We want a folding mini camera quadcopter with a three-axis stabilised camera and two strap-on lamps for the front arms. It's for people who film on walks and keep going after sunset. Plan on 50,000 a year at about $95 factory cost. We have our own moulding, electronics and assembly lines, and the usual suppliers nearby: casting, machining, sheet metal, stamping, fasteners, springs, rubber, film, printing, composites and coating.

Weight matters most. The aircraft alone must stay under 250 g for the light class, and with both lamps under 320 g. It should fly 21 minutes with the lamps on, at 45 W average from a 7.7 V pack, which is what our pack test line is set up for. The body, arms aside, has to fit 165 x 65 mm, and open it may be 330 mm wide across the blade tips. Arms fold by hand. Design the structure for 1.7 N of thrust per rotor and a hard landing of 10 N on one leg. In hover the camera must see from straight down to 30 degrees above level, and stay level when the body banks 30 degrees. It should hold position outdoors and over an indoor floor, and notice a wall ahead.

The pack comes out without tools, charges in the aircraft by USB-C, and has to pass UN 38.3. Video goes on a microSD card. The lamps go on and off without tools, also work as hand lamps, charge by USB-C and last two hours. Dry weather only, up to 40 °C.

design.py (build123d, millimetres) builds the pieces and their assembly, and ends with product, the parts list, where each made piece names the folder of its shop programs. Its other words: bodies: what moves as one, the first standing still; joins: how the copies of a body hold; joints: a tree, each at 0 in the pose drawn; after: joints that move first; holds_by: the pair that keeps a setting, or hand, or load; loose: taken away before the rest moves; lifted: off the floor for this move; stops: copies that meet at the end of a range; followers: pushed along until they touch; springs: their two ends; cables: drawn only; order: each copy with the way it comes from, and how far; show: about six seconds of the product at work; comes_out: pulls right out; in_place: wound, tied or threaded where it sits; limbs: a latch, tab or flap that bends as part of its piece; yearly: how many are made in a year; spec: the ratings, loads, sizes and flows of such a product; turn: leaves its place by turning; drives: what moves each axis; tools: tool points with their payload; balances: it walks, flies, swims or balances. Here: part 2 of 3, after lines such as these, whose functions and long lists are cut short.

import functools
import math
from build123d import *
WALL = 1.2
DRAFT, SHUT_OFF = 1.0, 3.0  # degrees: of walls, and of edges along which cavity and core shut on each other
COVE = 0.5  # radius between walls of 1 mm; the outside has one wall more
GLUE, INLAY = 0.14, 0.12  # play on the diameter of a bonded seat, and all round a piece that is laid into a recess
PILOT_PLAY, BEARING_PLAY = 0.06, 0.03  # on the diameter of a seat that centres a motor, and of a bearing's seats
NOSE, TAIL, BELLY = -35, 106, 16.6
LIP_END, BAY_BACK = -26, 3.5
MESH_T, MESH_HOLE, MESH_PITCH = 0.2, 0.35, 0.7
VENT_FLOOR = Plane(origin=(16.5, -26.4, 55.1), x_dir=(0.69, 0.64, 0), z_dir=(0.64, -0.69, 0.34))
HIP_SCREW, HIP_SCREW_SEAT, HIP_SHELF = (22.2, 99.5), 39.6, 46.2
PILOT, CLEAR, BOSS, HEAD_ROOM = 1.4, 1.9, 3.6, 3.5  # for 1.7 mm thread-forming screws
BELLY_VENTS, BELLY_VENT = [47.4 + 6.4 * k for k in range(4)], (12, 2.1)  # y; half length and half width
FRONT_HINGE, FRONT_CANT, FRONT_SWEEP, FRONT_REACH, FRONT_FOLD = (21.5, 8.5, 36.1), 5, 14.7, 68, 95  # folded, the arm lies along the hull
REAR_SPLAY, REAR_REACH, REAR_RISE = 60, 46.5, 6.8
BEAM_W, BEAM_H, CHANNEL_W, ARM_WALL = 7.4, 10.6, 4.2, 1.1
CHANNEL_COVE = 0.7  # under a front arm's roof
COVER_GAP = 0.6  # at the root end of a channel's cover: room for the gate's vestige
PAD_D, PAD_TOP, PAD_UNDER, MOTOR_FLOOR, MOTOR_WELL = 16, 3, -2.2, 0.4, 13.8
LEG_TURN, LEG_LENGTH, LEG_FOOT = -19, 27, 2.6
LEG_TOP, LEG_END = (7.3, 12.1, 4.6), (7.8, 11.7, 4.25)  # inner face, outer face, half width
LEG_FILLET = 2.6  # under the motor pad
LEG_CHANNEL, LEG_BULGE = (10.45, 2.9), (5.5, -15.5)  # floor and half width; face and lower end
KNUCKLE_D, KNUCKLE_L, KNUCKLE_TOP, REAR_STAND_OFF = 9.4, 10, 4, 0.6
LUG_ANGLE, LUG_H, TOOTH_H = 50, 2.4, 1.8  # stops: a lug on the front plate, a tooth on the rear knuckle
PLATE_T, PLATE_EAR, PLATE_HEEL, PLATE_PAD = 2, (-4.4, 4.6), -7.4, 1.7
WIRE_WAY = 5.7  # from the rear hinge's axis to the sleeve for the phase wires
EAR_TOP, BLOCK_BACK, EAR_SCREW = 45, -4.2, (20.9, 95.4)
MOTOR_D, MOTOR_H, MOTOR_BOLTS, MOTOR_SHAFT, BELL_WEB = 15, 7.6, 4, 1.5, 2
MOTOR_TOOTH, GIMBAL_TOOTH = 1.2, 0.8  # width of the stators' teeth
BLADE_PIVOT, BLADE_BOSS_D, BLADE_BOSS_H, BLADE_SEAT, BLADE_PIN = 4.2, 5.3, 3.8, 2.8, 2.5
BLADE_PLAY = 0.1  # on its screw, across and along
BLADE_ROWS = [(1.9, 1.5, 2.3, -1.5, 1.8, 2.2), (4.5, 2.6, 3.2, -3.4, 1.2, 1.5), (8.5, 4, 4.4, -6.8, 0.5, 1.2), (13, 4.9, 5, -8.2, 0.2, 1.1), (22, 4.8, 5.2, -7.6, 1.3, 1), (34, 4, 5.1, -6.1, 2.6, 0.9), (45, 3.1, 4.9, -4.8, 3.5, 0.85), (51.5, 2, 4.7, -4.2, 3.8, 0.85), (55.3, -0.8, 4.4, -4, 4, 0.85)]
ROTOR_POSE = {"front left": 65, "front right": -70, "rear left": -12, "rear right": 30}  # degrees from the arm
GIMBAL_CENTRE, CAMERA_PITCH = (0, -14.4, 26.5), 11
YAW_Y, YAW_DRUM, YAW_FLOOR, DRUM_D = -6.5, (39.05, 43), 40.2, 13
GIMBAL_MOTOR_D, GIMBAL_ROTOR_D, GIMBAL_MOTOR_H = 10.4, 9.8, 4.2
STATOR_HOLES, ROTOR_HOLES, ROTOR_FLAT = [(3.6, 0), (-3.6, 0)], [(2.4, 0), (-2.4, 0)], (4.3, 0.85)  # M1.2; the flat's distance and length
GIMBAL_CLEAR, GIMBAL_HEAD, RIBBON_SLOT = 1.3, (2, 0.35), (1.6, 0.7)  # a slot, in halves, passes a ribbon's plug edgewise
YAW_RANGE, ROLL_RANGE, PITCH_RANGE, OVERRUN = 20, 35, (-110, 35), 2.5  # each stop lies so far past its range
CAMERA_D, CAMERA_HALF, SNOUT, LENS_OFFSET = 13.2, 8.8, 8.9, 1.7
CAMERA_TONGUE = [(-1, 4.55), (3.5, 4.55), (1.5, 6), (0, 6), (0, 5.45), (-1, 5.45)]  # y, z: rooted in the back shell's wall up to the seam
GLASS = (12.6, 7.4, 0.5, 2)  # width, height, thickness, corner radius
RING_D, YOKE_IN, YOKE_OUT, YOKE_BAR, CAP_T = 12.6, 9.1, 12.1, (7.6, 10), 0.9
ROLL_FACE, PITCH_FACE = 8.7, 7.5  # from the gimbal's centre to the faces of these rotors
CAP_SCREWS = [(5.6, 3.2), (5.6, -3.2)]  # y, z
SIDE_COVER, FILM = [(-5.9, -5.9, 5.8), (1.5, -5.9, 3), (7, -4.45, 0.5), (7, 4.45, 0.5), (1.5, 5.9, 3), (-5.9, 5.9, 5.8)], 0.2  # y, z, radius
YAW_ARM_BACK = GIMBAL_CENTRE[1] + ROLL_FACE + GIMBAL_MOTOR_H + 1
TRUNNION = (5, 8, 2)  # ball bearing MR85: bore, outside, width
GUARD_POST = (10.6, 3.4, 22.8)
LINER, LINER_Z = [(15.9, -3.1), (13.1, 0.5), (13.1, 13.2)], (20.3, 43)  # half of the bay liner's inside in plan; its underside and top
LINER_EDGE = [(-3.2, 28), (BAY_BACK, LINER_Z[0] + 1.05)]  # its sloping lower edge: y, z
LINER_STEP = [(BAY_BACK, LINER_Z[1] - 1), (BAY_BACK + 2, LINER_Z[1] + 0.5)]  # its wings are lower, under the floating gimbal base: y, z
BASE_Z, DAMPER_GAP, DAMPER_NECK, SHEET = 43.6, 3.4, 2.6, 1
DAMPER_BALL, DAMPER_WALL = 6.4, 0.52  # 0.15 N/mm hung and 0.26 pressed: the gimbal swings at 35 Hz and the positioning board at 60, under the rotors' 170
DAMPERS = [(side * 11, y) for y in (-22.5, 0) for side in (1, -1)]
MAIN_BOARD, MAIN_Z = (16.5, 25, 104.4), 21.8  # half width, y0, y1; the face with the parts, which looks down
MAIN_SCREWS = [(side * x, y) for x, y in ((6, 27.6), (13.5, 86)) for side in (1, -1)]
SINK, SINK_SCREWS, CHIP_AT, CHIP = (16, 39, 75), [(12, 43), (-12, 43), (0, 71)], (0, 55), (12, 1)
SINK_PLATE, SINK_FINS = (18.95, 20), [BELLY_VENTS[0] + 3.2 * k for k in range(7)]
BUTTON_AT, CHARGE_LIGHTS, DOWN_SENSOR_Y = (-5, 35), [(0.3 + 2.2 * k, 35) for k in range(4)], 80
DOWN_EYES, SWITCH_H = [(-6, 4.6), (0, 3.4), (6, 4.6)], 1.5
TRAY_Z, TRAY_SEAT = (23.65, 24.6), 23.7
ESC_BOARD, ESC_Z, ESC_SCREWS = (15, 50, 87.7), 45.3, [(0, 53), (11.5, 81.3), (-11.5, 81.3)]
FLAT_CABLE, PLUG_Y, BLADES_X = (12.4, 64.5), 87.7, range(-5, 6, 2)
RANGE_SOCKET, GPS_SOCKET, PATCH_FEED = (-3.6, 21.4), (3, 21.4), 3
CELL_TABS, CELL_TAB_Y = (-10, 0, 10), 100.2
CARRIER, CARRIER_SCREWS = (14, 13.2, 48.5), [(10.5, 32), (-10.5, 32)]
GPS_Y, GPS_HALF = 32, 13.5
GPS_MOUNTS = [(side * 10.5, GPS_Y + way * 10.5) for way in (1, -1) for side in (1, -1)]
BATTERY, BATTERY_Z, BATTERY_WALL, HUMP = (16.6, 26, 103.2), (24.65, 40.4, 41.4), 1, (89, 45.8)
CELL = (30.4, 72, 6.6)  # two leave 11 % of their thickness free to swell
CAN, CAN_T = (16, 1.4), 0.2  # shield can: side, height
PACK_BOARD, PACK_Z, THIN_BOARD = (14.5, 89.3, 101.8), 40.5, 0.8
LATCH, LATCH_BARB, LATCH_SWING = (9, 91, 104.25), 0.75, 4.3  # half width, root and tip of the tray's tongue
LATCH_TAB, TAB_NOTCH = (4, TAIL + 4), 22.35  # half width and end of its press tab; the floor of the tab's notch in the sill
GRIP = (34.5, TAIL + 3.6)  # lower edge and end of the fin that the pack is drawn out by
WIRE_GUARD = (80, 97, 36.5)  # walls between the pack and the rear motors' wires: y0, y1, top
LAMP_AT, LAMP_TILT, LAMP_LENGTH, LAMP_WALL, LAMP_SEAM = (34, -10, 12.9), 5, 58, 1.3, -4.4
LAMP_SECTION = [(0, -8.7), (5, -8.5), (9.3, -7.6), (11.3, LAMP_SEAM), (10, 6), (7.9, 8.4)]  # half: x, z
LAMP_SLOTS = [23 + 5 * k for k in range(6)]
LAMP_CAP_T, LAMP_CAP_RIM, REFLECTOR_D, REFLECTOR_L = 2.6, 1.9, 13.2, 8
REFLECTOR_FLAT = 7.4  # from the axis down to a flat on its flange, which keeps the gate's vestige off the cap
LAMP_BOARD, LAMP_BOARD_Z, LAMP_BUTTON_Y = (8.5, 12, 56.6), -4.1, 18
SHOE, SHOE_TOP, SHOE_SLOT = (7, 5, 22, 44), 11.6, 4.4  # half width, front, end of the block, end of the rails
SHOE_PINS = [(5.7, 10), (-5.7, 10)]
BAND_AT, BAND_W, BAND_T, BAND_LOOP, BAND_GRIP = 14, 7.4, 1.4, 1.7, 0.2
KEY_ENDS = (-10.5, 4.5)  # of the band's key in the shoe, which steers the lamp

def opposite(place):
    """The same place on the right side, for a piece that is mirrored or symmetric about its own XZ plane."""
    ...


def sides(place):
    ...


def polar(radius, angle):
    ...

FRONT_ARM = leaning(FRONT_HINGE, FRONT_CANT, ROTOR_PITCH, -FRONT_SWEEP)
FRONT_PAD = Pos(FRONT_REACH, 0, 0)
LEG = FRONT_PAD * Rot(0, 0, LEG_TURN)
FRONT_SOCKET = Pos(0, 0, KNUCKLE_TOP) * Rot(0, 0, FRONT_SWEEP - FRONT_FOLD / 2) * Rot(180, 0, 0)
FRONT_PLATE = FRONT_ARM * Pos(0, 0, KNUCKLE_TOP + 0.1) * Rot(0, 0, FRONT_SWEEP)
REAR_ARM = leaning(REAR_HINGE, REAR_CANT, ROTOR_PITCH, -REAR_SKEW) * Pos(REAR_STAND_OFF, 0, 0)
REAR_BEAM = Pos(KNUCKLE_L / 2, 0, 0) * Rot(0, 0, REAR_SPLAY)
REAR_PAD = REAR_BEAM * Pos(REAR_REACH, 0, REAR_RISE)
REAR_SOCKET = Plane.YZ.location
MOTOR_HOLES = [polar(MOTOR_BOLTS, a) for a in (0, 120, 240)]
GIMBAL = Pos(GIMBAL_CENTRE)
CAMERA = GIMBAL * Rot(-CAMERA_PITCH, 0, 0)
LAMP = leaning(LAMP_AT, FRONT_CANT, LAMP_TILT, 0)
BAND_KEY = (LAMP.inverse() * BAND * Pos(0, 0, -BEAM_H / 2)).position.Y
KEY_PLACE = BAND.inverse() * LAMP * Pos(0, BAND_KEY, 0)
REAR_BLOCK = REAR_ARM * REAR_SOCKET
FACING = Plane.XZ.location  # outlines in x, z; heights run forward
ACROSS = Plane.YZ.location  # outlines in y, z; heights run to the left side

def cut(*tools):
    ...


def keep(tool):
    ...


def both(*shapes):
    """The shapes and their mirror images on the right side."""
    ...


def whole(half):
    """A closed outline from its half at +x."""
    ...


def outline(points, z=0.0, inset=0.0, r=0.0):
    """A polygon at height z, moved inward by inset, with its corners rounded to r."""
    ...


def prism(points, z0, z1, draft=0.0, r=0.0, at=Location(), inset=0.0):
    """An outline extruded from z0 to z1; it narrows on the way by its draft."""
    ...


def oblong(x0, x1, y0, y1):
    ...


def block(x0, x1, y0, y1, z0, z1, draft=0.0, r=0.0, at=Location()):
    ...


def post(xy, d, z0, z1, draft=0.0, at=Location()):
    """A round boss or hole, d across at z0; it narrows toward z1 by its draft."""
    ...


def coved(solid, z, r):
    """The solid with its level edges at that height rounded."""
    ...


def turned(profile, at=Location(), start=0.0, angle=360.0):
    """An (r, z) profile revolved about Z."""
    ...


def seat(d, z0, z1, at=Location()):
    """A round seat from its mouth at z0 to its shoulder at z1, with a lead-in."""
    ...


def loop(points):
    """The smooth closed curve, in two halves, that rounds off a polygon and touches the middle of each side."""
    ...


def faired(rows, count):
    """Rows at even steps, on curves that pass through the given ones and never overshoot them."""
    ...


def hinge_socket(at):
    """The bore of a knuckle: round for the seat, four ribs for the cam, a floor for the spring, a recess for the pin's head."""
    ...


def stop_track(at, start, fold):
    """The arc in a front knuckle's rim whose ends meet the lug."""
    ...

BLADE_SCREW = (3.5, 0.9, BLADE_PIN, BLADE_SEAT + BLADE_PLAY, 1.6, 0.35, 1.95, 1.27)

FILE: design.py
# ---- Arms
def barrel(half, z0, z1, mid):
    """The polygon of an arm's section, widest at the parting."""
    top, low = z1 - mid, z0 - mid
    return [(y * half, mid + z) for y, z in whole([(0.5, low), (0.88, low), (0.96, 0.55 * low), (1, 0.1 * low), (1, 0.1 * top), (0.94, 0.55 * top), (0.78, top), (0.35, top)])]


def beam_rows(reach, rise):
    """x, half width, underside, top and parting of an arm, from its hinge into its motor pad."""
    half, h = BEAM_W / 2, BEAM_H / 2
    root = KNUCKLE_D / 2 - 0.3 if rise else h
    return [(0, half, -root, root, 0), (7, half, -root, root, 0), (reach - 15, half, rise * 0.85 - h, rise * 0.85 + h, rise * 0.85), (reach - 9.5, half + 0.7, rise - h, rise + h - 0.1, rise), (reach - 6.5, half + 2, rise - 3.6, rise + PAD_TOP + 0.9, rise), (reach - 3.5, half + 3.2, rise + PAD_UNDER + 0.15, rise + PAD_TOP - 0.2, rise)]


def beam_stations(reach, rise):
    return faired(beam_rows(reach, rise), 26)


def beam(reach, rise):
    return Solid.make_loft([loop([(x, y, z) for y, z in barrel(*size)]) for x, *size in beam_stations(reach, rise)])


def channel_lines(reach, rise):
    """The side view of an arm's cable channel: its mouth, and its roof."""
    rows = [row for row in beam_stations(reach, rise) if 6.5 < row[0] < reach - 7.5]
    rows = [[6.2, *rows[0][1:]], *rows[1::2]]
    mouth = [(x, z0 + 0.05) for x, _, z0, _, _ in rows]
    roof = [(x, min(z1 - ARM_WALL - 0.1, mid + 4)) for x, _, _, z1, mid in rows]
    end = reach - MOTOR_WELL / 2 + 0.9
    return [*mouth, (end, rise - 3.2)], [*roof, (end, rise + 1.9)]


def channel(reach, rise, grow=0.0):
    mouth, roof = channel_lines(reach, rise)
    x0, x1 = roof[0][0] - grow, roof[-1][0] + grow
    side = prism([(x0 - 1, -12), (x1 + 1, -12), (x1 + 1, roof[-1][1] + grow), *((x, z + grow) for x, z in reversed(roof)), (x0 - 1, roof[0][1] + grow)], -5, 5, at=FACING)
    return side & block(x0, x1, -CHANNEL_W / 2 - grow, CHANNEL_W / 2 + grow, -6, 14, 0.6)


def coved_channel(reach, rise):
    """The channel, with its roof rounded into its walls."""
    way, end = channel(reach, rise).solid(), reach - MOTOR_WELL / 2
    return way.fillet(CHANNEL_COVE, [edge for edge in way.edges() if all(corner.Z > rise for corner in edge.vertices()) and (abs(edge.center().Y) > 1 or edge.center().X < end / 2)])


def ledges(reach, rise):
    """Ribs in the channel that the cover is bonded on."""
    mouth, _ = channel_lines(reach, rise)
    return [block(x - 0.5, x + 0.5, way * 1.45, way * 2.4, z + 1.12, z + 11, -0.5) for x, z in (mouth[1], mouth[-4]) for way in (1, -1)]


def arm_cover(reach, rise):
    mouth, _ = channel_lines(reach, rise)
    line = [(mouth[0][0] + COVER_GAP, mouth[0][1]), *mouth[1:-1], (mouth[-1][0] - 0.25, mouth[-1][1] - 0.1)]
    half = CHANNEL_W / 2 - 0.08 - (rise + 2) * 0.0105
    with BuildPart() as cover:
        with BuildSketch(Plane.XZ):
            Polygon(*line, *((x, z + 1) for x, z in reversed(line)), align=None)
        extrude(amount=half, both=True)
    return cover.part


def motor_pad(at):
    r = PAD_D / 2
    return turned([(0, PAD_UNDER), (r - 1.4, PAD_UNDER), (r - 0.5, PAD_UNDER + 0.4), (r - 0.1, PAD_UNDER + 1.2), (r, 0), (r - 0.1, PAD_TOP - 0.9), (r - 0.25, PAD_TOP), (0, PAD_TOP)], at, 90)


def motor_seat(at):
    well = turned([(0, MOTOR_FLOOR), (MOTOR_WELL / 2 - 0.1, MOTOR_FLOOR), (MOTOR_WELL / 2, PAD_TOP + 0.05), (MOTOR_D / 2 + 0.3, PAD_TOP + 0.05), (MOTOR_D / 2 + 0.9, 7), (0, 7)], at, 90)
    holes = [turned([(0, -4), (HEAD_ROOM / 2 + 0.05, -4), (HEAD_ROOM / 2, MOTOR_FLOOR - 1.2), (0.93, MOTOR_FLOOR - 1.2), (0.9, 0), (0.94, 1), (0, 1)], at * Pos(spot)) for spot in MOTOR_HOLES]
    return [well, *holes]


def leg_size(z):
    """Inner face, outer face and half width of the leg at that height."""
    return [a + (b - a) * -min(z, 0) / LEG_LENGTH for a, b in zip(LEG_TOP, LEG_END)]


def leg_ring(z, inset=0.0, inner=None):
    x0, x1, half = leg_size(z)
    return outline(oblong(x0 if inner is None else inner, x1, -half, half), z, inset, 1.5 - inset * 0.8)


def leg_head(z, inset):
    """The leg's top, which runs out into the motor pad."""
    _, face, half = leg_size(z)
    return outline([(3, -6.9), (9.2, -half), (face, -half), (face, half), (9.2, half), (3, 6.9)], z, inset, 1.5 - inset * 0.8)


def leg_fillet():
    """The rounding between the pad's underside and the leg."""
    rows = [polar(LEG_FILLET, angle) for angle in (80, 55, 30, 8)]
    return Solid.make_loft([leg_ring(PAD_UNDER + 0.1 - rows[0][1] + up, 0.02, LEG_TOP[0] - LEG_FILLET + out) for out, up in rows])


def leg_channel(grow=0.0):
    floor, half = LEG_CHANNEL
    return block(4, floor + grow, -half - grow, half + grow, PAD_UNDER + grow, -LEG_LENGTH - 1, -0.5, 1)


def antenna_hole():
    return block(MOTOR_WELL / 2 - 1.1, MOTOR_WELL / 2 + 0.5, -0.7, 0.7, PAD_UNDER - 1, MOTOR_FLOOR + 0.6)


def make_front_arm_left():
    heel = LEG_FOOT - LEG_LENGTH
    with BuildPart() as arm:
        add(beam(FRONT_REACH, 0))
        add([motor_pad(FRONT_PAD), turned([(0, KNUCKLE_TOP - KNUCKLE_L), (KNUCKLE_D / 2 - 0.1, KNUCKLE_TOP - KNUCKLE_L), (KNUCKLE_D / 2, 0), (KNUCKLE_D / 2 - 0.07, KNUCKLE_TOP), (0, KNUCKLE_TOP)], start=180)])
        add(LEG * Solid.make_loft([leg_head(z, inset) for z, inset in ((PAD_UNDER + 0.1, 0), (0, 0), (0.9, 0.15), (1.6, 0.6), (1.9, 1.3))], ruled=True))
        add([LEG * Solid.make_loft([leg_ring(PAD_UNDER + 0.1), leg_ring(heel)], ruled=True), LEG * leg_fillet()])
        cut(post((0, 0), 2 * 5.3, KNUCKLE_TOP, 9), coved_channel(FRONT_REACH, 0).cut(*ledges(FRONT_REACH, 0)), LEG * leg_channel())
        cut(*motor_seat(FRONT_PAD), *hinge_socket(FRONT_SOCKET))
        cut(stop_track(Pos(0, 0, KNUCKLE_TOP) * Rot(180, 0, 0), 180 - FRONT_SWEEP, FRONT_FOLD), LEG * antenna_hole())
        cut(block(6.3, 8.9, 0, 6, -7, 0, 1))  # the wires leave here
    return arm.part


def make_front_arm_right():
    return mirror(make_front_arm_left(), Plane.XZ)


def make_rear_arm_left():
    r = KNUCKLE_D / 2
    with BuildPart() as arm:
        add(REAR_BEAM * beam(REAR_REACH, REAR_RISE))
        add([motor_pad(REAR_PAD), turned([(0, 0), (r, 0), (r, KNUCKLE_L - 0.6), (r - 0.6, KNUCKLE_L), (0, KNUCKLE_L)], REAR_SOCKET, 180)])
        add(post((WIRE_WAY, 0), 3.6, 0, 7, at=REAR_SOCKET))  # sleeve for the wires
        add(block(6, 7.4, -3, 3, -1, PAD_UNDER - 2.6, 4, 0.6, REAR_PAD * Rot(0, 0, 60)))  # foot
        cut(REAR_BEAM * channel(REAR_REACH, REAR_RISE).cut(*ledges(REAR_REACH, REAR_RISE)))
        cut(*motor_seat(REAR_PAD), *hinge_socket(REAR_SOCKET))
        cut(post((WIRE_WAY, 0), 1.9, -1, 8.4, 0.5, REAR_SOCKET))
        add(turned([(3.52, 0.3), (r - 0.13, 0.3), (r - 0.17, -TOOTH_H), (3.56, -TOOTH_H)], REAR_SOCKET, 180 - LUG_ANGLE / 2, LUG_ANGLE))  # stop tooth
    return arm.part


def make_rear_arm_right():
    return mirror(make_rear_arm_left(), Plane.XZ)


def make_front_arm_cover():
    return arm_cover(FRONT_REACH, 0)


def make_rear_arm_cover():
    return arm_cover(REAR_REACH, REAR_RISE)


def make_leg_cover():
    heel, (face, low), half = LEG_FOOT - LEG_LENGTH, LEG_BULGE, LEG_CHANNEL[1] - 0.08
    top = PAD_UNDER - 0.05
    inner = [(leg_size(z)[0], z) for z in (top, heel - 0.5)]
    with BuildPart() as cover:
        with BuildSketch(Plane.XZ):
            Polygon(*inner, *((x + 1, z) for x, z in reversed(inner)), align=None)
        extrude(amount=half, both=True)
        add(Solid.make_loft([leg_ring(z, inset) for z, inset in ((heel - 0.05, 0), (heel - 1.3, 0.1), (heel - 2.1, 0.45), (-LEG_LENGTH, 1.1))], ruled=True))
        add(block(-2.3, 2.3, low, top, inner[0][0] + 0.6, face, 3, 0.5, ACROSS))
        cut(block(-1.3, 1.3, low + 1, 0, inner[0][0] + 2, face + 0.9, 2, at=ACROSS))  # room for the antenna's lead
    return cover.part


# ---- Rotors
def blade_section(x, lead_y, lead_z, trail_y, trail_z, thickness):
    """A cambered section, round at both edges."""
    lead, chord = Vector(x, lead_y, lead_z), Vector(0, trail_y - lead_y, trail_z - lead_z)
    up = Vector(0, chord.Z, -chord.Y).normalized()
    stations = [(0, 0.55), (0.1, 1), (0.35, 1.05), (0.65, 1), (0.9, 0.95), (1, 0.55)]
    face = lambda way: [lead + chord * s + up * (0.16 * chord.length * s * (1 - s) + way * t * thickness / 2) for s, t in stations]
    return loop(face(1)[3:] + face(-1)[::-1] + face(1)[:3])


def make_blade_ccw():
    r = BLADE_BOSS_D / 2
    with BuildPart() as blade:
        add(turned([(0, 0), (r - 0.05, 0), (r, 2), (r - 0.05, BLADE_BOSS_H - 0.2), (r - 0.2, BLADE_BOSS_H), (0, BLADE_BOSS_H)], start=180))
        add(Solid.make_loft([blade_section(*row) for row in faired(BLADE_ROWS, 20)]))
        with Locations((0, 0, BLADE_BOSS_H)):
            CounterBoreHole((BLADE_PIN + BLADE_PLAY) / 2, BLADE_SCREW[0] / 2 + 0.1, BLADE_BOSS_H - BLADE_SEAT, depth=5)
    return blade.part


def make_blade_cw():
    return mirror(make_blade_ccw(), Plane.XZ)


def wound_teeth(bore, outside, tooth, z0, z1):
    """Nine stator teeth on their ring, each with its coil and pole shoe."""
    with BuildPart() as stator:
        with BuildSketch(Plane.XY.offset(z0 + 0.45)):
            Circle(bore / 2 + 0.6)
            with PolarLocations((bore + outside) / 4, 9):
                Rectangle((outside - bore) / 2 - 0.4, tooth)
            with PolarLocations(outside / 2 - 0.3, 9):
                Rectangle(0.4, outside * 0.23)
            Circle(bore / 2, mode=Mode.SUBTRACT)
        extrude(amount=z1 - z0 - 0.9)
        with BuildSketch(Plane.XY.offset(z0)):
            with PolarLocations((bore + outside) / 4 + 0.05, 9):
                Rectangle((outside - bore) / 2 - 1.2, bore * 0.42)
        extrude(amount=z1 - z0)
    return stator.part


def magnet_ring(inside, outside, z0, z1):
    return [turned([(inside / 2, z0), (outside / 2 + 0.1, z0), (outside / 2 + 0.1, z1), (inside / 2, z1)], start=30 * k + 2.5, angle=25) for k in range(12)]


def make_motor_base():
    with BuildPart() as base:
        with BuildSketch(Plane.XZ):
            Polygon((2, 0), (5.5, 0), (5.5, 2), (2.5, 2), (2.5, 5.35), (2, 5.35), (2, 3.35), (1.6, 3.35), (1.6, 2.7), (2, 2.7), align=None)
        revolve(axis=Axis.Z)
        with Locations(MOTOR_HOLES):
            Hole(0.8, depth=3)
        cut(block(-6, -3.4, -1.4, 1.4, -1, 3))  # the leads leave here
    return base.part


def make_motor_windings():
    return wound_teeth(5, 12.4, MOTOR_TOOTH, 2.2, 5.35)


def make_motor_bearing():  # ball bearing 681XZZ
    with BuildPart() as bearing:
        with BuildSketch(Plane.XZ):
            Polygon((0.76, 0), (1.1, 0), (1.1, 0.15), (1.65, 0.15), (1.65, 0), (2, 0), (2, 2), (1.65, 2), (1.65, 1.85), (1.1, 1.85), (1.1, 2), (0.76, 2), align=None)
        revolve(axis=Axis.Z)
    return bearing.part


def make_motor_bell():
    r, skirt, web = MOTOR_D / 2, PAD_TOP - MOTOR_FLOOR + 0.3, MOTOR_H - BELL_WEB
    with BuildPart() as bell:
        with BuildSketch(Plane.XZ):
            Polygon((0, 0.2), (1.3, 0.2), (1.3, 0.65), (MOTOR_SHAFT / 2, 0.65), (MOTOR_SHAFT / 2, 5.37), (1.1, 5.37), (1.1, web), (r - 0.55, web), (r - 0.55, skirt), (r, skirt), (r, MOTOR_H - 0.3), (r - 0.3, MOTOR_H), (0, MOTOR_H), align=None)
        revolve(axis=Axis.Z)
        with BuildSketch(Plane.XY.offset(MOTOR_H)):
            Circle(r - 1.1)
            Rectangle(MOTOR_D, 5, mode=Mode.SUBTRACT)
        extrude(amount=-BELL_WEB - 0.1, mode=Mode.SUBTRACT)
        add(magnet_ring(12.8, MOTOR_D - 1.1, skirt + 0.1, web - 0.3))
        with Locations((BLADE_PIVOT, 0, MOTOR_H), (-BLADE_PIVOT, 0, MOTOR_H)):
            CounterBoreHole(0.8, 0.85, BLADE_SCREW[5], depth=BELL_WEB + 0.1)
    return bell.part


# ---- Gimbal
def make_gimbal_stator():
    with BuildPart() as stator:
        with BuildSketch(Plane.XZ):
            Polygon((1.1, 0), (GIMBAL_MOTOR_D / 2, 0), (GIMBAL_MOTOR_D / 2, 0.8), (1.55, 0.8), (1.55, 3.1), (0.52, 3.1), (0.52, 0.5), (1.1, 0.5), align=None)
        revolve(axis=Axis.Z)
        add(wound_teeth(3, 7.8, GIMBAL_TOOTH, 1.1, 3))
        cut(*(post(at, 1.2, -1, 0.9) for at in STATOR_HOLES))
    return stator.part


def make_gimbal_rotor():
    r = GIMBAL_ROTOR_D / 2
    with BuildPart() as rotor:
        with BuildSketch(Plane.XZ):
            Polygon((0, 0.15), (0.9, 0.15), (0.9, 0.47), (0.5, 0.47), (0.5, 3.13), (1, 3.13), (1, 3.3), (r - 0.35, 3.3), (r - 0.35, 1), (r, 1), (r, GIMBAL_MOTOR_H), (0, GIMBAL_MOTOR_H), align=None)
        revolve(axis=Axis.Z)
        add(magnet_ring(8.1, GIMBAL_ROTOR_D - 0.7, 1.1, 3))
        cut(*(post(at, 1.2, 3.2, 5) for at in ROTOR_HOLES), block(-5, 5, -6, -ROTOR_FLAT[0], GIMBAL_MOTOR_H - ROTOR_FLAT[1], 5))
    return rotor.part


def damper_hollow():
    """The half section of a damper's inside."""
    r, bore = DAMPER_BALL / 2 - DAMPER_WALL, DAMPER_NECK / 2 - DAMPER_WALL
    low = [(bore, -SHEET - 1.1), (bore, DAMPER_WALL), (1.5, DAMPER_WALL), (r - 0.25, 0.85), (r, 1.35)]
    return [*low, *((r, DAMPER_GAP - z) for r, z in reversed(low))]


def make_damper():
    """A thin-walled ball of 30 Shore A between two barbed necks."""
    r, neck = DAMPER_BALL / 2, DAMPER_NECK / 2
    low = [(neck, -SHEET - 1.1), (1.85, -SHEET - 0.4), (1.85, -SHEET), (neck, -SHEET), (neck, 0), (1.6, 0), (r - 0.4, 0.4), (r, 1.2)]
    with BuildPart() as damper:
        with BuildSketch(Plane.XZ):
            Polygon(*low, *((r, DAMPER_GAP - z) for r, z in reversed(low)), *reversed(damper_hollow()), align=None)
        revolve(axis=Axis.Z)
    return damper.part


def make_gimbal_base():
    x, y, low = GUARD_POST
    roof, (wide, deep) = YAW_FLOOR + GIMBAL_MOTOR_H, RIBBON_SLOT
    stop = Pos(0, YAW_Y) * Rot(0, 0, YAW_RANGE + OVERRUN) * Pos(5.5, YAW_ARM_BACK - YAW_Y + 0.8)
    with BuildPart() as base:
        with BuildSketch(Plane.XY.offset(BASE_Z)):
            for spot in DAMPERS:
                reach = Vector(spot) - Vector(0, YAW_Y)
                with Locations(Vector(0, YAW_Y) + reach / 2):
                    Rectangle(reach.length, 3.2, rotation=math.degrees(math.atan2(reach.Y, reach.X)))
            with Locations((0, y - 0.4)):
                Rectangle(2 * x + 2.4, 3.6)
        extrude(amount=SHEET)
        add([post((0, YAW_Y), DRUM_D, YAW_DRUM[1] + 0.3, roof + 1), *(post(at, 5.4, BASE_Z + SHEET, BASE_Z, 2) for at in DAMPERS)])
        cut(*(post(at, DAMPER_NECK, BASE_Z + SHEET, BASE_Z, -2) for at in DAMPERS))
        add(both(block(x - 0.85, x + 0.85, y - 1.1, y + 1.1, BASE_Z + 0.5, low, 0.6, 0.4)))
        add(both(post((0, 0), 1.6, YAW_DRUM[1] - 1.8, BASE_Z + 0.5, -0.6, stop)))  # the yaw arm's back meets these stops
        cut(seat(GIMBAL_MOTOR_D + PILOT_PLAY, YAW_DRUM[1] + 0.3, roof, Pos(0, YAW_Y)))
        cut(*(post((u, YAW_Y), GIMBAL_CLEAR, roof - 0.5, 50) for u, _ in STATOR_HOLES), block(-wide, wide, YAW_Y + 3.4 - deep, YAW_Y + 3.4 + deep, roof - 0.5, 50, r=0.5))
    return base.part


def make_yaw_arm():
    _, y, z = GIMBAL_CENTRE
    back, r, (low, top), (wide, deep) = YAW_ARM_BACK, DRUM_D / 2, YAW_DRUM, RIBBON_SLOT
    turn, under, bar = math.radians(ROLL_RANGE + OVERRUN), RING_D / 2 + 0.6, 4.4
    lug = (under * math.cos(turn) - bar) / math.sin(turn)
    with BuildPart() as arm:
        with BuildSketch(Plane.XY.offset(low - 1)):
            with BuildLine():
                Polyline((-r, YAW_Y), (-r - 0.1, back), (r + 0.1, back), (r, YAW_Y))
                ThreePointArc((r, YAW_Y), (0, YAW_Y - r), (-r, YAW_Y))
            make_face()
        extrude(amount=top - low + 1)
        keep(block(-10, 10, low, 50, -back, -back + 15, 0.8, at=FACING))
        add([block(-4.7, 4.7, z, low + 1, -back, -back + 3, DRAFT, at=FACING), post((0, z), RING_D, -back, -back + 3, DRAFT, FACING)])
        add(block(-lug, lug, z + under, z + under + 1.6, -y - YOKE_BAR[0] - 1.2, -back + 2.5, -DRAFT, at=FACING))  # the yoke's bar meets this stop
        cut(seat(GIMBAL_ROTOR_D + PILOT_PLAY, top, YAW_FLOOR, Pos(0, YAW_Y)), seat(GIMBAL_MOTOR_D + PILOT_PLAY, -back + 3, -back + 1, Pos(0, 0, z) * FACING))
        cut(*(post((u, YAW_Y), GIMBAL_CLEAR, low - 1, top) for u, _ in ROTOR_HOLES), *(post((u, z), GIMBAL_CLEAR, -back - 1, -back + 2, at=FACING) for u, _ in STATOR_HOLES))
        cut(block(-wide, wide, z + 3.4 - deep, z + 3.4 + deep, -back - 1, -back + 2, r=0.5, at=FACING))  # for the roll motor's lead
    return arm.part


def yoke_cheek(length, z0, z1):
    """The side view of the yoke: a ring that runs out toward the back bar."""
    with BuildPart() as cheek:
        with BuildSketch(Plane.YZ.offset(z0)):
            with BuildLine():
                low = RING_D / 2 - 0.22 * length
                Polyline((0, RING_D / 2), (1.5, RING_D / 2 - 0.1), (length, low), (length, -low), (1.5, 0.1 - RING_D / 2), (0, -RING_D / 2))
                ThreePointArc((0, -RING_D / 2), (-RING_D / 2, 0), (0, RING_D / 2))
            make_face()
        extrude(amount=z1 - z0)
    return cheek.part

def make_roll_yoke():
    front, back = YOKE_BAR
    with BuildPart() as yoke:
        add(yoke_cheek(back, -YOKE_OUT, YOKE_OUT))
        keep(prism(whole([(YOKE_OUT + 1, -8), (YOKE_OUT + 1, back - 3.5), (YOKE_OUT - 2.5, back + 0.05)]), -8, 8))
        add(post((0, 0), RING_D - 0.4, -front - 0.2, -back - 0.6, DRAFT, FACING))
        cut(*(block(-YOKE_IN, YOKE_IN, -10, front, 0, way * 8, -0.8, 1) for way in (1, -1)))
        add(block(-0.6, 0.6, front - 0.38, front + 0.6, 0, 0.35 - RING_D / 2, 0.8))  # looking down, the snout meets this rib
        cut(*both(seat(GIMBAL_MOTOR_D + PILOT_PLAY, YOKE_OUT, YOKE_IN - 0.5, ACROSS)), seat(GIMBAL_ROTOR_D + PILOT_PLAY, -back - 0.6, -ROLL_FACE, FACING))
        cut(*(post(at, GIMBAL_CLEAR, 1 - front, -back, at=FACING) for at in ROTOR_HOLES), *both(*(post(at, 1, YOKE_IN - 0.3, 14, at=ACROSS) for at in CAP_SCREWS)))
        cut(*both(block(YOKE_OUT - 1.15, 14, 4, 12, -1.25, 1.25)))  # cable grooves
    return yoke.part


def yoke_cap(stub):
    """The plate that closes one side of the yoke and carries the pitch motor or its bearing, its outside toward +X."""
    plug, face, (head, sunk) = YOKE_OUT - 1.15 if stub else PITCH_FACE + GIMBAL_MOTOR_H, YOKE_OUT + CAP_T, GIMBAL_HEAD
    holes = CAP_SCREWS if stub else [*CAP_SCREWS, *((0, u) for u, _ in STATOR_HOLES)]
    with BuildPart() as cap:
        add(yoke_cheek(7.4, YOKE_OUT, face))
        chamfer(cap.faces().sort_by(Axis.X)[-1].edges(), 0.3)
        add(post((0, 0), GIMBAL_MOTOR_D, plug, YOKE_OUT, at=ACROSS))
        if stub:  # hollow and slit, so that it goes over the camera's bundle
            r, end, shoulder = (TRUNNION[0] - BEARING_PLAY) / 2, CAMERA_HALF - TRUNNION[2], CAMERA_HALF + 0.03
            add(turned([(0, end), (r - 0.25, end), (r, end + 0.3), (r, shoulder), (r + 0.4, shoulder), (r + 0.45, plug), (0, plug)], ACROSS))
            cut(post((0, 0), 3, end, YOKE_OUT, 1, ACROSS), block(0, 6, -0.8, 0.8, end, YOKE_OUT, 1, at=ACROSS))
        else:
            cut(block(1.5, 6, -1.25, 1.25, plug, YOKE_OUT, at=ACROSS))  # for the motor's ribbon
        cut(*(post(at, GIMBAL_CLEAR, plug, face, at=ACROSS) for at in holes), *(post(at, head + 0.15, face - sunk, face + 1, at=ACROSS) for at in holes))
    return cap.part


def make_side_cover():
    """Self-adhesive film over a cap's screws."""
    with BuildPart() as cover:
        with BuildSketch() as film:
            Polygon(*(corner[:2] for corner in SIDE_COVER), align=None)
            for y, z, r in SIDE_COVER:
                fillet(film.vertices().sort_by_distance((y, z, 0))[0], r)
        extrude(amount=FILM)
    return cover.part


def make_motor_cap():
    return yoke_cap(False)


def make_bearing_cap():
    return yoke_cap(True)


def camera_body(wall=0.0):
    half = CAMERA_HALF - wall * 1.25
    rows = [(0, 8.6, 6.3, 1.2), (4.6, 8.1, 5.6, 1.8), (7.2, 7.3, 4.8, 2.2), (SNOUT - wall * 1.5, GLASS[0] / 2 + 0.6, GLASS[1] / 2 + 0.6, 2.4)]
    if wall:
        rows[2:3] = []
    snout = FACING * Solid.make_loft([outline(oblong(-w, w, -h, h), y, wall * 1.1, r - wall * 0.6) for y, w, h, r in rows])
    drum = post((0, 0), CAMERA_D - 2 * wall, -half, half, at=ACROSS)
    return (drum & block(-half, half, -8, 8, 0, 8, DRAFT, at=FACING)).fuse(snout), drum & block(-half, half, -8, 8, 0, -8, DRAFT, at=FACING)


def camera_half(which):
    out, ring, (flat, long) = -9 if which else 9, TRUNNION[2] - CAMERA_HALF, ROTOR_FLAT
    with BuildPart() as shell:
        add(camera_body()[which])
        cut(camera_body(1)[which].cut(block(-12, ring + 0.8, -8, 8, 0, out, -DRAFT, at=FACING), block(PITCH_FACE - 0.9, 12, -8, 8, 0, out, -DRAFT, at=FACING)))
        # Seats with shoulders: for the pitch rotor, keyed by its flat, and for the bearing's outer ring
        cut(seat(GIMBAL_ROTOR_D + BEARING_PLAY, CAMERA_HALF, PITCH_FACE, ACROSS) - block(0, PITCH_FACE + long - 0.1, -6, -flat - BEARING_PLAY / 2, -5, 5))
        cut(seat(TRUNNION[1] + BEARING_PLAY, -CAMERA_HALF, ring, ACROSS), post((0, 0), TRUNNION[1] - 1, ring - 1, ring + 1.5, at=ACROSS))
        if which:
            add([prism([(y, way * z) for y, z in CAMERA_TONGUE], LENS_OFFSET - 1.7, LENS_OFFSET + 1.7, at=ACROSS) for way in (1, -1)])  # tongues
            y, z = polar(8.3, math.degrees(math.acos(YOKE_BAR[0] / 8.3)) + PITCH_RANGE[1] + OVERRUN)
            add(prism([(0, 6), (0, z + 0.07), (y, z), (y, 4.8)], ring - 1, ring, at=ACROSS))  # looking up, this fin meets the yoke's bar
        else:
            w, h, t, r = GLASS
            add([block(x - 0.5, x + 0.5, way * 4.03, way * 5.8, 0, 6.5, at=FACING) & camera_body(0.5)[0] for x in (LENS_OFFSET - 2.6, LENS_OFFSET + 2.6) for way in (1, -1)])  # they level the sensor
            cut(prism(oblong(-w / 2, w / 2, -h / 2, h / 2), SNOUT - t, SNOUT + 1, r=r, at=FACING, inset=-GLUE / 2), post((LENS_OFFSET, 0), 6 + GLUE, 5, SNOUT, at=FACING))
    return shell.part


def make_camera_front():
    return camera_half(0)


def make_camera_back():
    return camera_half(1)


def make_camera_glass():
    w, h, t, r = GLASS
    with BuildPart() as glass:
        with BuildSketch():
            RectangleRounded(w, h, r)
        extrude(amount=t)
    return glass.part


def make_camera_module():
    """Lens, holder and sensor board, looking along Z."""
    with BuildPart() as module:
        with BuildSketch(Plane.XZ):
            Polygon((0, 1), (3, 1), (3, 8.3), (2.6, 8.3), (2.4, 7.9), (1.9, 7.9), (1.5, 7.4), (1.1, 7.4), (0.7, 7.7), (0, 7.8), align=None)
        revolve(axis=Axis.Z)
        add([block(-4, 4, -4, 4, -2, 1.5, r=0.8), block(-4.5, 4.5, -4.2, 4.2, -2.6, -2)])
    return module.part


def bearing_ring(inside, outside):
    with BuildPart() as ring:
        with BuildSketch():
            Circle(outside / 2)
            Circle(inside / 2, mode=Mode.SUBTRACT)
        extrude(amount=TRUNNION[2])
    return ring.part


def make_trunnion_inner_ring():
    return bearing_ring(TRUNNION[0], 6.4)


def make_trunnion_outer_ring():
    return bearing_ring(6.46, TRUNNION[1])


# ---- Boards, sensors and battery
def board(half, y0, y1, holes=(), d=CLEAR, thickness=SHEET):
    with BuildPart() as bare:
        with BuildSketch():
            with Locations((0, (y0 + y1) / 2)):
                RectangleRounded(2 * half, y1 - y0, 1)
            if holes:
                with Locations(holes):
                    Circle(d / 2, mode=Mode.SUBTRACT)
        extrude(amount=thickness)
    return bare.part


def make_main_board():
    return board(*MAIN_BOARD, MAIN_SCREWS + SINK_SCREWS, thickness=THIN_BOARD)


def make_motor_board():
    return board(*ESC_BOARD, ESC_SCREWS)


def make_positioning_board():
    return board(GPS_HALF, GPS_Y - GPS_HALF, GPS_Y + GPS_HALF, GPS_MOUNTS, DAMPER_NECK)


def make_pack_board():
    return board(*PACK_BOARD, thickness=THIN_BOARD)


def make_lamp_board():
    return board(*LAMP_BOARD, thickness=THIN_BOARD)


def make_board_carrier():
    (half, y0, y1), top = CARRIER, ESC_Z + SHEET
    with BuildPart() as carrier:
        add(block(-half, half, y0, y1, top, ESC_Z, 2, 1))
        cut(block(-7, 7, GPS_Y - 12, GPS_Y + 12, top, ESC_Z, -2, 2))
        cut(*(post(at, DAMPER_NECK, top, ESC_Z, -2) for at in GPS_MOUNTS), *(post(at, CLEAR, top, ESC_Z, -2) for at in CARRIER_SCREWS))
        add(block(-half + 1.2, half - 1.2, y0 + 0.1, y0 + 1.3, ESC_Z + 0.5, LINER_Z[1] + 0.2))  # closes the gimbal bay
        cut(block(-4, 4, y0 - 1, y0 + 4.1, top, LINER_Z[1], -2))  # open to the front, so that it goes on over the gimbal's cables
    return carrier.part


def liner_plan(past):
    """The liner's inside, with its wings run out so far past their tips."""
    tip, root = (Vector(at) for at in LINER[:2])
    x, y, _ = tip + (tip - root).normalized() * past
    return whole([(x, y), *LINER[1:]])


def make_bay_liner():
    floor, top = LINER_Z
    tip, root = (Vector(*at, top) for at in LINER[:2])
    with BuildPart() as liner:
        add(coved(prism(liner_plan(4), top, floor, 0.55, COVE + 1.3, inset=-1), floor, COVE + 1))
        cut(coved(prism(liner_plan(9), top + 0.01, floor + 1, 0.6, COVE + 0.3), floor + 1, COVE))
        cut(*both(block(0, 25, -15, 5, 1, -30, -1.5 * SHUT_OFF, at=Plane(tip, tip - root, (0, 0, 1)).location)))  # the wings' ends lean
        cut(prism([*LINER_EDGE, (BAY_BACK, floor - 1), (-30, floor - 1), (-30, LINER_EDGE[0][1])], -40, 40, at=ACROSS))
        cut(prism([*LINER_STEP, *((-30, z) for _, z in reversed(LINER_STEP))], -40, 40, at=ACROSS))
    return liner.part


def make_shield_can():
    side, high = CAN
    with BuildPart() as can:
        for turn in (0, 90):
            with BuildSketch(Plane.XZ.rotated((0, 0, turn))):
                RectangleRounded(side, 2 * high, 2 * CAN_T)
                RectangleRounded(side - 2 * CAN_T, 2 * (high - CAN_T), CAN_T, mode=Mode.SUBTRACT)
                Rectangle(side, high, align=(Align.CENTER, Align.MIN), mode=Mode.INTERSECT)
            extrude(amount=side / 2 - 4 * CAN_T, both=True)
    return can.part


def make_battery_tray():
    z0, z1 = TRAY_Z
    half, front, back = BATTERY
    (wide, root, tip), (tab, end) = LATCH, LATCH_TAB
    with BuildPart() as tray:
        add(block(-half - 1.2, half + 1.2, front - 1.2, back - 0.5, z0, z1, 2, 0.5))
        add([post(at, 5.2, z0 + 0.05, MAIN_Z + THIN_BOARD, 2) for at in MAIN_SCREWS])
        add(both(block(3.6, 12, front - 1.1, front - 0.05, z1 - 0.1, z1 + 2), block(half + 0.1, half + 1.15, 30, 58, z1 - 0.1, z1 + 2), block(half + 0.03, half + 1.22, *WIRE_GUARD[:2], z1 - 0.1, WIRE_GUARD[2], 0.5)))
        # Windows over the main board's sockets, and an open way to them for the leads
        cut(block(-10.5, 10.5, 30.6, 48, z0, z1, -2, 2), block(-3.2, 3.2, front - 2, 32, z0, z1, -2), *both(block(1.5, 10.5, 53, 80, z0, z1, -2, 2)))
        cut(block(half - 0.3, 20, FLAT_CABLE[1] - 4, FLAT_CABLE[1] + 4, 20, 30))  # for the flat cable
        # The latch: a tongue with two barbs, and a tab that stands out through the sill
        cut(*both(block(wide, wide + 1.2, root, tip, z0 - 0.1, z1 + 1, -2, 0.5)))
        add(both(prism([(back - 1, z0), (tip, z0), (tip, z1 - 0.25), (back + 0.35, z1 + LATCH_BARB), (back + 0.15, z1 + LATCH_BARB), (back + 0.15, z1), (back - 1, z1)], tab - 0.4, wide, at=ACROSS)))
        add(block(-tab, tab, back - 2, end, z0, z1, r=1))
        cut(*(post(at, CLEAR, TRAY_SEAT + 0.05, MAIN_Z, -2) for at in MAIN_SCREWS))
        cut(*(post(at, HEAD_ROOM - 0.1, TRAY_SEAT, z1 + 0.1, -2) for at in MAIN_SCREWS))
    return tray.part


def heat_sink_casting():
    half, y0, y1 = SINK
    z0, z1 = SINK_PLATE
    with BuildPart() as sink:
        add(block(-half, half, y0, y1, z1, z0, 2, 2))
        add([block(-half + 1, half - 1, y - 0.6, y + 0.6, z0 + 0.1, BELLY + WALL + 0.3, 4) for y in SINK_FINS[1::2]])
        add([block(2 - BELLY_VENT[0], BELLY_VENT[0] - 2, y - 0.65, y + 0.65, z0 + 0.1, BELLY + 0.3, 4) for y in BELLY_VENTS])  # these stand in the vents, in the outside air
        add([post(at, 3.6, z1 - 0.1, MAIN_Z, 3) for at in SINK_SCREWS])
    return sink.part


def make_heat_sink():
    with BuildPart() as sink:
        add(heat_sink_casting())
        with Locations([(*at, MAIN_Z) for at in SINK_SCREWS]):
            Hole(0.8, depth=4)
    return sink.part


def make_power_button():
    with BuildPart() as button:
        with BuildSketch(Plane.XZ):
            floor, top = BELLY + WALL + 0.02, MAIN_Z - SWITCH_H - 0.25
            Polygon((0, BELLY + 0.1), (2.2, BELLY + 0.1), (2.45, BELLY + 0.35), (2.45, floor), (3.2, floor), (3.2, floor + 1), (1, floor + 1), (0.9, top), (0, top), align=None)
        revolve(axis=Axis.Z)
    return button.part


def make_light_guide():
    (x0, y), (x1, _) = CHARGE_LIGHTS[0], CHARGE_LIGHTS[-1]
    floor = BELLY + WALL + 0.02
    with BuildPart() as guide:
        add(block(x0 - 1, x1 + 1, y - 1.2, y + 1.2, floor, floor + 2.8, 1, 0.5))
        add([post(at, 1.08, floor + 0.1, BELLY + 0.1) for at in CHARGE_LIGHTS])
    return guide.part


def make_battery_case():
    half, y0, y1 = BATTERY
    floor, rim, _ = BATTERY_Z
    with BuildPart() as case:
        add(block(-half, half, y0 - 1, y1 + 1, rim, floor, 0.55))
        fillet(case.edges().filter_by(Axis.Y).group_by(Axis.Z)[0], COVE + BATTERY_WALL)  # the ends stay square, for the latch and the stops
        keep(block(-half, half, y0, y1, rim, floor, 0.55, 1.8))
        add([block(-0.6, 0.6, y1 - 0.6, GRIP[1] - 0.5, rim, GRIP[0], 0.55), block(-2.2, 2.2, GRIP[1] - 1.2, GRIP[1], rim, GRIP[0], 0.55, 0.4)])  # pinched between finger and thumb
        cut(coved(prism(oblong(-half, half, y0, y1), rim, floor + BATTERY_WALL, 0.55, 0.9, inset=BATTERY_WALL), floor + BATTERY_WALL, COVE))
    return case.part


def pack_pocket():
    half, y0, y1 = PACK_BOARD
    return coved(block(-half - 0.12, half + 0.12, y0 - 0.12, y1 + 0.12, BATTERY_Z[1] - 1, HUMP[1] - 1, 0.55, 0.8), HUMP[1] - 1, COVE)


def socket_slot(grow=0.0):
    return prism(oblong(-6.5, 6.5, HUMP[0] - 1.5, HUMP[0] + 6.6), BATTERY_Z[1] - 1, 48, 0.55, 0.4, inset=-grow)


def socket_mouth():
    """The way for the plug's blades through the hump's front."""
    return block(-6.5, 6.5, HUMP[0] - 2, HUMP[0], BATTERY_Z[2], 48, -SHUT_OFF)


def lid_body():
    """The lid's plate, and its hump over the pack board."""
    half, y0, y1 = BATTERY
    _, rim, top = BATTERY_Z
    start, crown = HUMP
    with BuildPart() as body:
        add(coved(block(-half, half, start - 1.1, y1, top, crown, SHUT_OFF, 1.8), crown, COVE + BATTERY_WALL))
        add(block(-half, half, y0, y1, rim, top, r=1.8))
    return body.part


def make_battery_lid():
    y0, (_, rim, top) = BATTERY[1], BATTERY_Z
    with BuildPart() as lid:
        add(lid_body())
        add([block(-8, 8, y0 + BATTERY_WALL + 0.05, y0 + 2, rim + 0.1, rim - 1)])  # tongue
        cut(pack_pocket(), socket_slot(), socket_mouth())
        add(block(-7, 7, HUMP[0] - 2, HUMP[0], top, rim, SHUT_OFF))  # a sill covers the cell ahead of the pack board
    return lid.part


def insulator_outline():
    half, y0, _ = PACK_BOARD
    return oblong(0.2 - half, half - 0.2, y0 + 0.2, CELL_TAB_Y - 1.2)


def make_pack_insulator():
    """Self-adhesive film between the pack board and the upper cell."""
    with BuildPart() as film:
        add(prism(insulator_outline(), 0, FILM, r=1))
    return film.part


def pouch(w, l, h):
    with BuildPart() as cell:
        Box(w, l, h, align=(Align.CENTER, Align.MIN, Align.MIN))
        fillet(cell.edges().filter_by(Axis.Y), h * 0.3)
    return cell.part


def make_flight_cell():
    return pouch(*CELL)


def make_lamp_cell():
    return pouch(15, 35, 7)


def make_battery_plug():
    with BuildPart() as plug:
        add(block(-6.2, 6.2, -3.5, 0, -3, 0, r=0.3))
        add([block(x - 0.25, x + 0.25, -1, 5, -2.6, -0.8) for x in BLADES_X])
    return plug.part


def make_battery_socket():
    with BuildPart() as socket:
        add(block(-6.2, 6.2, 0, 5.8, 0, 3.9, r=0.3))
        cut(*(block(x - 0.27, x + 0.27, -1, 4.2, 1.2, 3.4) for x in BLADES_X))
    return socket.part


def slab(w, l, h, r=0.3):
    with BuildPart() as part:
        with BuildSketch():
            RectangleRounded(w, l, r)
        extrude(amount=h)
    return part.part


def make_image_processor():
    return slab(CHIP[0], CHIP[0], CHIP[1])


def make_thermal_gel():
    return slab(CHIP[0], CHIP[0], CAN[1] - CAN_T - CHIP[1], 1)


def make_thermal_pad():
    return slab(CHIP[0], CHIP[0], MAIN_Z - CAN[1] - SINK_PLATE[1], 1)


def make_leg_antenna():
    return slab(3.6, 19, 0.6)


def make_patch_antenna():
    with BuildPart() as patch:
        add([slab(15, 15, 3.9, 1.2), slab(12, 12, 4), post((0, PATCH_FEED), 1.6, 3, 4.5)])
    return patch.part


def make_tact_switch():
    with BuildPart() as switch:
        add([slab(4.2, 3.2, 1.1), post((0, 0), 1.8, 1, SWITCH_H)])
    return switch.part


def make_range_finder():
    with BuildPart() as module:
        add([slab(14, 4.4, 3), *both(post((3.5, 0), 3.1, 2, 3.8))])
    return module.part


def make_down_sensor():
    with BuildPart() as module:
        add([slab(19, 7, 3.6, 1), *(post((x, 0), d, 3, MAIN_Z - BELLY - 0.3) for x, d in DOWN_EYES)])
    return module.part


def small_screw(d, length, pointed, head=(3.1, 0.7)):
    """A cross-recessed screw with a thin head."""
    r, high = head[0] / 2, head[1]
    with BuildPart() as screw:
        with BuildSketch(Plane.XZ):
            Polygon((0, high), (r - 0.3 * high, high), (r, 0.7 * high), (r, 0), (d / 2, 0), (d / 2, d * (0.35 if pointed else 0.12) - length), (0.35 * d, -length), (0, -length), align=None)
        revolve(axis=Axis.Z)
        with BuildSketch(Plane.XY.offset(high)):
            Rectangle(1.05 * d, d / 4)
            Rectangle(d / 4, 1.05 * d)
        extrude(amount=-0.8 * high, mode=Mode.SUBTRACT)
    return screw.part


def make_gimbal_screw():
    return small_screw(1.2, 1.8, False, GIMBAL_HEAD)


def make_cap_screw():
    return small_screw(1.2, 3, True, GIMBAL_HEAD)


def make_machine_screw():
    return small_screw(1.6, 3, False)


def make_hinge_screw():
    return small_screw(1.6, 3.5, False, (3.6, 0.7))


def make_board_screw():
    return small_screw(1.7, 4.5, True)


def make_shell_screw():
    return small_screw(1.7, 5.5, True)


def make_hip_screw():
    return small_screw(1.7, 10, True)


# ---- Lamps
def lamp_body(inset=0.0, y0=0.0, y1=LAMP_LENGTH):
    """The lamp's body, its ends leaning away from the seam."""
    ends = [(y0 + 0.15, 10), (y0, LAMP_SEAM), (y0 + 0.1, -10), (y1 - 1.2, -10), (y1, LAMP_SEAM), (y1 - 0.9, 10)]
    return prism(whole(LAMP_SECTION), 5, -LAMP_LENGTH - 1, r=0.8, at=FACING, inset=inset) & prism(ends, -15, 15, at=ACROSS)


def lamp_side(z, out=0.0):
    """The x of the lamp's sloping side at that height."""
    (x0, z0), (x1, z1) = LAMP_SECTION[3:5]
    return x0 + (x1 - x0) * (z - z0) / (z1 - z0) + out


def lamp_room():
    return lamp_body(LAMP_WALL, -3, LAMP_LENGTH - LAMP_WALL)


def make_lamp_top():
    with BuildPart() as top:
        add(lamp_body())
        cut(lamp_room(), block(-15, 15, -5, 70, -15, LAMP_SEAM))
        cut(*both(*(prism([(lamp_side(-1.5, -0.38), -1.5), (14, -1.5), (14, 9), (lamp_side(9, -0.38), 9)], -y + 0.9, -y - 0.9, at=FACING) for y in LAMP_SLOTS)))
        cut(block(-4.7, 4.7, LAMP_LENGTH - 3, 70, -6, LAMP_BOARD_Z + 4.25, 1))  # USB-C receptacle
        cut(*both(block(lamp_side(4.5), 14, 11.4, 12.6, 2, 9, -0.5), block(8.9, 14, 7, 9, 6.7, 10, -1)))  # dimples and notches behind the cap's ears
        cut(*(post(at, 1.5, 6, 10) for at in SHOE_PINS))
    return top.part


def make_lamp_bottom():
    half, y0, y1 = LAMP_BOARD
    with BuildPart() as bottom:
        add(lamp_body())
        cut(lamp_room().cut(*(block(-12, 12, y - 0.6, y + 0.6, -10, 0) for y in (y0 + 1, y0 + 14, y1 - 7.5))), block(-15, 15, -5, 70, LAMP_SEAM, 15))
        # Board rests and tongues
        add([block(-half - 0.1, half + 0.1, y - 0.6, y + 0.6, LAMP_SEAM - 0.1, LAMP_BOARD_Z) for y in (y0 + 1, y0 + 14, y1 - 7.5)])
        add(both(*(block(half + 0.1, lamp_side(-3, -LAMP_WALL - 0.1), y - 0.6, y + 0.6, LAMP_SEAM - 0.1, -3) for y in (y0 + 1, y1 - 7.5))))
        cut(post((0, LAMP_BUTTON_Y), 4, -10, -6))
    return bottom.part


def make_lamp_cap():
    with BuildPart() as cap:
        add(prism(whole(LAMP_SECTION), 0, LAMP_CAP_T - 0.6, r=0.8, at=FACING, inset=-0.3))
        add(prism(whole(LAMP_SECTION), LAMP_CAP_T - 0.6, LAMP_CAP_T, 45, 0.8, FACING, -0.3))
        ear = prism([(lamp_side(z, out), z) for z, out in ((-4, 0), (-4, 1.2), (6, 1.2), (6, 0))], LAMP_CAP_T - 0.9, -8.5, 0.55, at=FACING)
        add(both(ear & prism([(-5, -5), (8.3, -5), (3, 7), (-5, 7)], 0, 15, at=ACROSS)))
        cut(prism(whole(LAMP_SECTION), -0.1, 1.02, r=0.6, at=FACING, inset=0.75))
        cut(prism(whole(LAMP_SECTION), LAMP_CAP_T - 0.25, LAMP_CAP_T + 0.1, -30, 1, FACING, LAMP_CAP_RIM))  # the window, sunk in its rim
        nicks = [oblong(4.3, 4.7, 6, 10), oblong(3.8, 4.2, -10, -6), oblong(7.5, 13, 2.3, 2.7), oblong(7.5, 13, -1.7, -1.3)]
        cut(*both(*(prism(nick, LAMP_CAP_T - 0.15, LAMP_CAP_T + 0.1, -5, at=FACING) for nick in nicks)))
    return cap.part


def make_reflector():
    r = REFLECTOR_D / 2
    bowl = [(r, 1), (r - 0.9, -1.5), (r - 2.3, -4.5), (2.3, -REFLECTOR_L)]
    with BuildPart() as reflector:
        add(prism(whole(LAMP_SECTION), 0, 1, r=0.6, inset=0.85))
        cut(block(-12, 12, -12, -REFLECTOR_FLAT, -1, 2))
        add(turned([(0, 0.5), (r + 0.45, 0.5), (r + 0.1, -1.7), (r - 1.2, -5), (3.6, -REFLECTOR_L), (0, -REFLECTOR_L)]))
        cut(turned([(0, 1), *bowl, (0, -REFLECTOR_L)]))
    return reflector.part


def make_lamp_led():
    with BuildPart() as led:
        with BuildSketch(Plane.XZ):
            Polygon((0, -1), (4.5, -1), (4.5, 0), (2.2, 0), (2.2, 0.7), (1.5, 0.7), (1.2, 1.6), (0.6, 2.1), (0, 2.2), align=None)
        revolve(axis=Axis.Z)
    return led.part


def make_lamp_button():
    with BuildPart() as button:
        with BuildSketch(Plane.XZ):
            top = LAMP_BOARD_Z - SWITCH_H - 0.15
            Polygon((0, -9), (1.5, -9), (1.9, -8.7), (1.9, -7.25), (2.8, -7.25), (2.8, -6.5), (1, -6.5), (0.9, top), (0, top), align=None)
        revolve(axis=Axis.Z)
    return button.part


def shoe_pocket():
    return block(-4.5, 4.5, BAND_KEY + KEY_ENDS[0] - 0.3, SHOE[3] + 1, LAMP_SECTION[-1][1] - 1, SHOE_TOP - 1)


def make_lamp_shoe():
    half, front, end, tail = SHOE
    deck = LAMP_SECTION[-1][1]
    with BuildPart() as shoe:
        add([block(-half, half, front, end, deck, SHOE_TOP, 3, 1), block(-5.8, 5.8, end - 1, tail, deck, SHOE_TOP, 3, 0.5)])
        add([post(at, 1.35, deck + 0.1, deck - 1) for at in SHOE_PINS])
        cut(shoe_pocket(), block(-SHOE_SLOT / 2, SHOE_SLOT / 2, BAND_KEY + KEY_ENDS[0] - 0.2, tail + 1, deck, SHOE_TOP + 1, r=0.5))
        cut(*(block(x - 0.5, x + 0.5, front - 1, front + 0.6, deck + 1, SHOE_TOP + 1) for x in (-4.5, -1.5, 1.5, 4.5)))
        add(block(half - 1.6, half - 0.3, front + 0.7, front + 4.5, SHOE_TOP - 0.1, SHOE_TOP + 1, 3, 0.4))  # thumb tab
    return shoe.part


def make_lamp_band_left():
    half, h, grip = BEAM_W / 2, BEAM_H / 2, BAND_GRIP
    hoop = lambda grow, w: Solid.extrude(Face(loop([(-w, y, z) for y, z in barrel(half + grow, -h - grow, h + BAND_LOOP + grow, 0)])), Vector(2 * w, 0, 0))
    key, (nose, tail) = KEY_PLACE, KEY_ENDS
    neck, y = SHOE_SLOT / 2 + grip, (key * Pos(0, 0, SHOE_TOP)).position.Y
    tee = whole([(4.2, LAMP_SECTION[-1][1] - 0.1), (4.2, SHOE_TOP - 1 + grip), (neck, SHOE_TOP - 1 + grip), (neck, SHOE_TOP + 3.6)])
    with BuildPart() as band:
        add(hoop(BAND_T, BAND_W / 2))
        add(prism(tee, -6, 6, at=key * FACING) & block(-9, 9, y - 3, y + 3, -20, 0))
        add(prism(tee, -tail, -nose, at=key * FACING) & prism([(nose, 0), (nose, SHOE_TOP), (-4, SHOE_TOP), (-1.5, SHOE_TOP + 1.5), (1.5, SHOE_TOP + 1.5), (tail, SHOE_TOP), (tail, 0)], -9, 9, at=key * ACROSS))
        cut(hoop(-grip, BAND_W))
        add(block(-1.5, 1.5, -2.2, 2.2, h - grip, h + BAND_LOOP + 0.3))  # bears on the arm
        cut(block(-9, 9, y - 0.5, y + 0.5, -20, 0))  # its two ends make the key together
    return band.part


def make_lamp_band_right():
    return mirror(make_lamp_band_left(), Plane.XZ)


# ---- Where the copies sit; arms count front left, front right, rear left, rear right
FLIP = Rot(180, 0, 0)
FACE_DOWN = Rot(0, 180, 0)
ARMS = list(ROTOR_POSE)
SOCKETS = sides(FRONT_ARM * FRONT_SOCKET) + sides(REAR_BLOCK)
PADS = sides(FRONT_ARM * FRONT_PAD) + sides(REAR_ARM * REAR_PAD)
MOTORS = [pad * Pos(0, 0, MOTOR_FLOOR) for pad in PADS]
BELLS = [motor * Rot(0, 0, ROTOR_POSE[arm]) for motor, arm in zip(MOTORS, ARMS)]
PIVOTS = [[bell * Rot(0, 0, turn) * Pos(BLADE_PIVOT, 0, MOTOR_H) for turn in (0, 180)] for bell in BELLS]
PLATES = sides(FRONT_PLATE)
LEGS = sides(FRONT_ARM * LEG)
GIMBAL_MOTORS = [Pos(0, YAW_Y, YAW_FLOOR + GIMBAL_MOTOR_H) * FLIP, GIMBAL * Pos(0, ROLL_FACE + GIMBAL_MOTOR_H, 0) * FACING, GIMBAL * Pos(PITCH_FACE + GIMBAL_MOTOR_H, 0, 0) * Rot(0, -90, 0)]
GIMBAL_ROTORS = [*GIMBAL_MOTORS[:2], CAMERA * GIMBAL.inverse() * GIMBAL_MOTORS[2]]
CAPS = [GIMBAL, GIMBAL * Rot(0, 180, 0)]
GIMBAL_SCREWS = [
    *(motor * Pos(*at, -wall) * FLIP for motor, wall in zip(GIMBAL_MOTORS, (1, 1, YOKE_OUT + CAP_T - GIMBAL_HEAD[1] - PITCH_FACE - GIMBAL_MOTOR_H)) for at in STATOR_HOLES),
    *(motor * Pos(*at, GIMBAL_MOTOR_H + wall) for motor, wall in zip(GIMBAL_MOTORS, (YAW_FLOOR - YAW_DRUM[0] - 0.08, ROLL_FACE - YOKE_BAR[0])) for at in ROTOR_HOLES),
]
TRUNNION_PLACE = GIMBAL * Pos(-CAMERA_HALF, 0, 0) * ACROSS
VENTS = [VENT_FLOOR.location, opposite(VENT_FLOOR.location) * Pos(0, 0, MESH_T) * FLIP]
LAMPS = [LAMP, opposite(LAMP) * Rot(0, 0, 180)]
LAMP_SWITCH = Pos(0, LAMP_BUTTON_Y, LAMP_BOARD_Z) * FLIP
MACHINE_SCREWS = [*(motor * Pos(*spot, -1.2) * FLIP for motor in MOTORS for spot in MOTOR_HOLES), *(Pos(*at, MAIN_Z + THIN_BOARD) for at in SINK_SCREWS)]
HINGE_SCREWS = [plate * Pos(PLATE_EAR[0], way * PLATE_EAR[1], PLATE_T + PLATE_PAD) for plate in PLATES for way in (1, -1)] + sides(Pos(*EAR_SCREW, HIP_SHELF))
